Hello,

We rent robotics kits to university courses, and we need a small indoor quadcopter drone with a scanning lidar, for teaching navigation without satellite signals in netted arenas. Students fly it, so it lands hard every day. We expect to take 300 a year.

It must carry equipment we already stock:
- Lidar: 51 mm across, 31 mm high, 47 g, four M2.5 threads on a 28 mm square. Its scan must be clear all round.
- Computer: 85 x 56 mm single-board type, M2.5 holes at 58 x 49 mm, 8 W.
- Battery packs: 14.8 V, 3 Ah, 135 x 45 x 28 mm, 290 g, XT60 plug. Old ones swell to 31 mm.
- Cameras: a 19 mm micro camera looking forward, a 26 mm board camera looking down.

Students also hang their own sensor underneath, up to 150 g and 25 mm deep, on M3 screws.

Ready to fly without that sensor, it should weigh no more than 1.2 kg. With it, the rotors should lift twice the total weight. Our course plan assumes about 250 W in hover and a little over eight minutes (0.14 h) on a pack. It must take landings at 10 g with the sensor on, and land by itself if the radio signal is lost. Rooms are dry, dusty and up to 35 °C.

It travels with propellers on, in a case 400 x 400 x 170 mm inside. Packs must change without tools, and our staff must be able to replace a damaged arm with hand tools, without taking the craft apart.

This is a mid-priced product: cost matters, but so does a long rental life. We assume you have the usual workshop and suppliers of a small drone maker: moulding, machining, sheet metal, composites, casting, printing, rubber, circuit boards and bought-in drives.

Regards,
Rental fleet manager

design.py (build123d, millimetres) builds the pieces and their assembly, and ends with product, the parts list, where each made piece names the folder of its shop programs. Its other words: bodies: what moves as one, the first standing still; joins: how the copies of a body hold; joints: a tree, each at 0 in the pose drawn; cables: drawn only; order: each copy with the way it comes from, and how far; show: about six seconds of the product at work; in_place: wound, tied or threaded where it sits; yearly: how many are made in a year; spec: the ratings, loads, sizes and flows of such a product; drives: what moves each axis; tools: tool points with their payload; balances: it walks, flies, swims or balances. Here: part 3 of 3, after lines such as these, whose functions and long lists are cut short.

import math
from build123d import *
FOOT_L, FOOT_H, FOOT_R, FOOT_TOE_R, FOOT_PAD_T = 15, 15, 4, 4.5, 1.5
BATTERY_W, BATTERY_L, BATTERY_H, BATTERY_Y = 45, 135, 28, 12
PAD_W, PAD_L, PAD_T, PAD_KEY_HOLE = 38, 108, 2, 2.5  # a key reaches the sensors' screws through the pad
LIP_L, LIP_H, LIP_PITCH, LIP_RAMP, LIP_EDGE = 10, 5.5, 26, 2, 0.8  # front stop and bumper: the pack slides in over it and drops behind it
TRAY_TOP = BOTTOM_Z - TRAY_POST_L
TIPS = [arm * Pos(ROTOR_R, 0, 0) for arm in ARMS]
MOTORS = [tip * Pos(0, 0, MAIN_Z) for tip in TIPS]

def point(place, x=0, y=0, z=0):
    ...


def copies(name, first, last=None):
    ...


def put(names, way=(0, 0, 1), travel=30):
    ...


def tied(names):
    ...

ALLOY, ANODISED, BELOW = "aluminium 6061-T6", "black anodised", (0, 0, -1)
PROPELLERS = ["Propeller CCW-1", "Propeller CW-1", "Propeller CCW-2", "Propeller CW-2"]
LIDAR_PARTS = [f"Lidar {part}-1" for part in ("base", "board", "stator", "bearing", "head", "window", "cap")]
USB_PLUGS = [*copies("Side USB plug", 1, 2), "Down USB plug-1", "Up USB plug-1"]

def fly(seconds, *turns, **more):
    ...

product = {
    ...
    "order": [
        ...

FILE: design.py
        put("@computer"), put(copies("Deck post", 1, 4)), put("Power plug-1", (-1, 0, 0), 10), put(USB_PLUGS, (0, -1, 0)),
        {"group": "lidar", "steps": [put(LIDAR_PARTS), put("Lidar deck-1", BELOW), put(copies("Deck screw, nylon patch", 5, 8), BELOW)]},
        put("@lidar"), put(copies("Deck screw, nylon patch", 1, 4), travel=40),
        {"group": "lip", "steps": [put("Battery lip-1"), put(copies("Insert", 1, 2), BELOW)]},
        {"group": "tray", "steps": [
            put("Battery tray-1"), put(copies("Press nut M3", 11, 14)), put("@lip"), put(copies("Lip screw, nylon patch", 1, 2), BELOW),
            put(["Down camera-1", "Flow sensor-1"], BELOW), put(copies("Sensor screw, thread lock", 1, 6)), put("Battery pad-1")]},
        put("@tray", BELOW), put(copies("Post screw, thread lock", 1, 6), BELOW),
        tied([*copies("Arm tie", 1, 8), "Post tie-1"]),
        {"put": ["Battery-1"], "path": [[0, 0, LIP_H - PAD_T + 0.5], [0, 150, 0]]}, {"put": ["Battery strap-1"], "in_place": "threaded"},
        put("XT60 socket-1", (1, 0, 0)), put("Balance plug-1", BELOW, 10),
        put(PROPELLERS), put(copies("Propeller nut", 1, 4))],
    "show": [
        {"light": True, "seconds": 0.4}, fly(0.8, 0, 0, 0, 0, 2, 3), fly(1, 2, 2, 2, 2, 4, 6), fly(1.4, 8, 8, 8, 8, 7, 10, steady=True),
        fly(1.2, 12, 12, 14, 14, 10, 14, steady=True), fly(1.2, 18, 16, 20, 18, 13, 18, steady=True)],
    "spec": {"grams": 900,
             "loads": [{"on": "Motor base-1", "newtons": 8.3, "way": [0, 0, 1], "at": point(MOTORS[0])},  # full thrust
                       {"on": "Leg-3", "newtons": 29, "way": [0, 0, 1], "at": point(TIPS[2], z=FOOT_PAD_T)},  # a landing at 10 g
                       {"on": "Battery tray-1", "newtons": 44, "way": [0, 0, -1], "at": [0, BATTERY_Y, TRAY_TOP]}],  # battery and payload in that landing
             "size": [None, None, 146], "volts": 14.8, "watts": 250, "run_hours": 0.14},
}
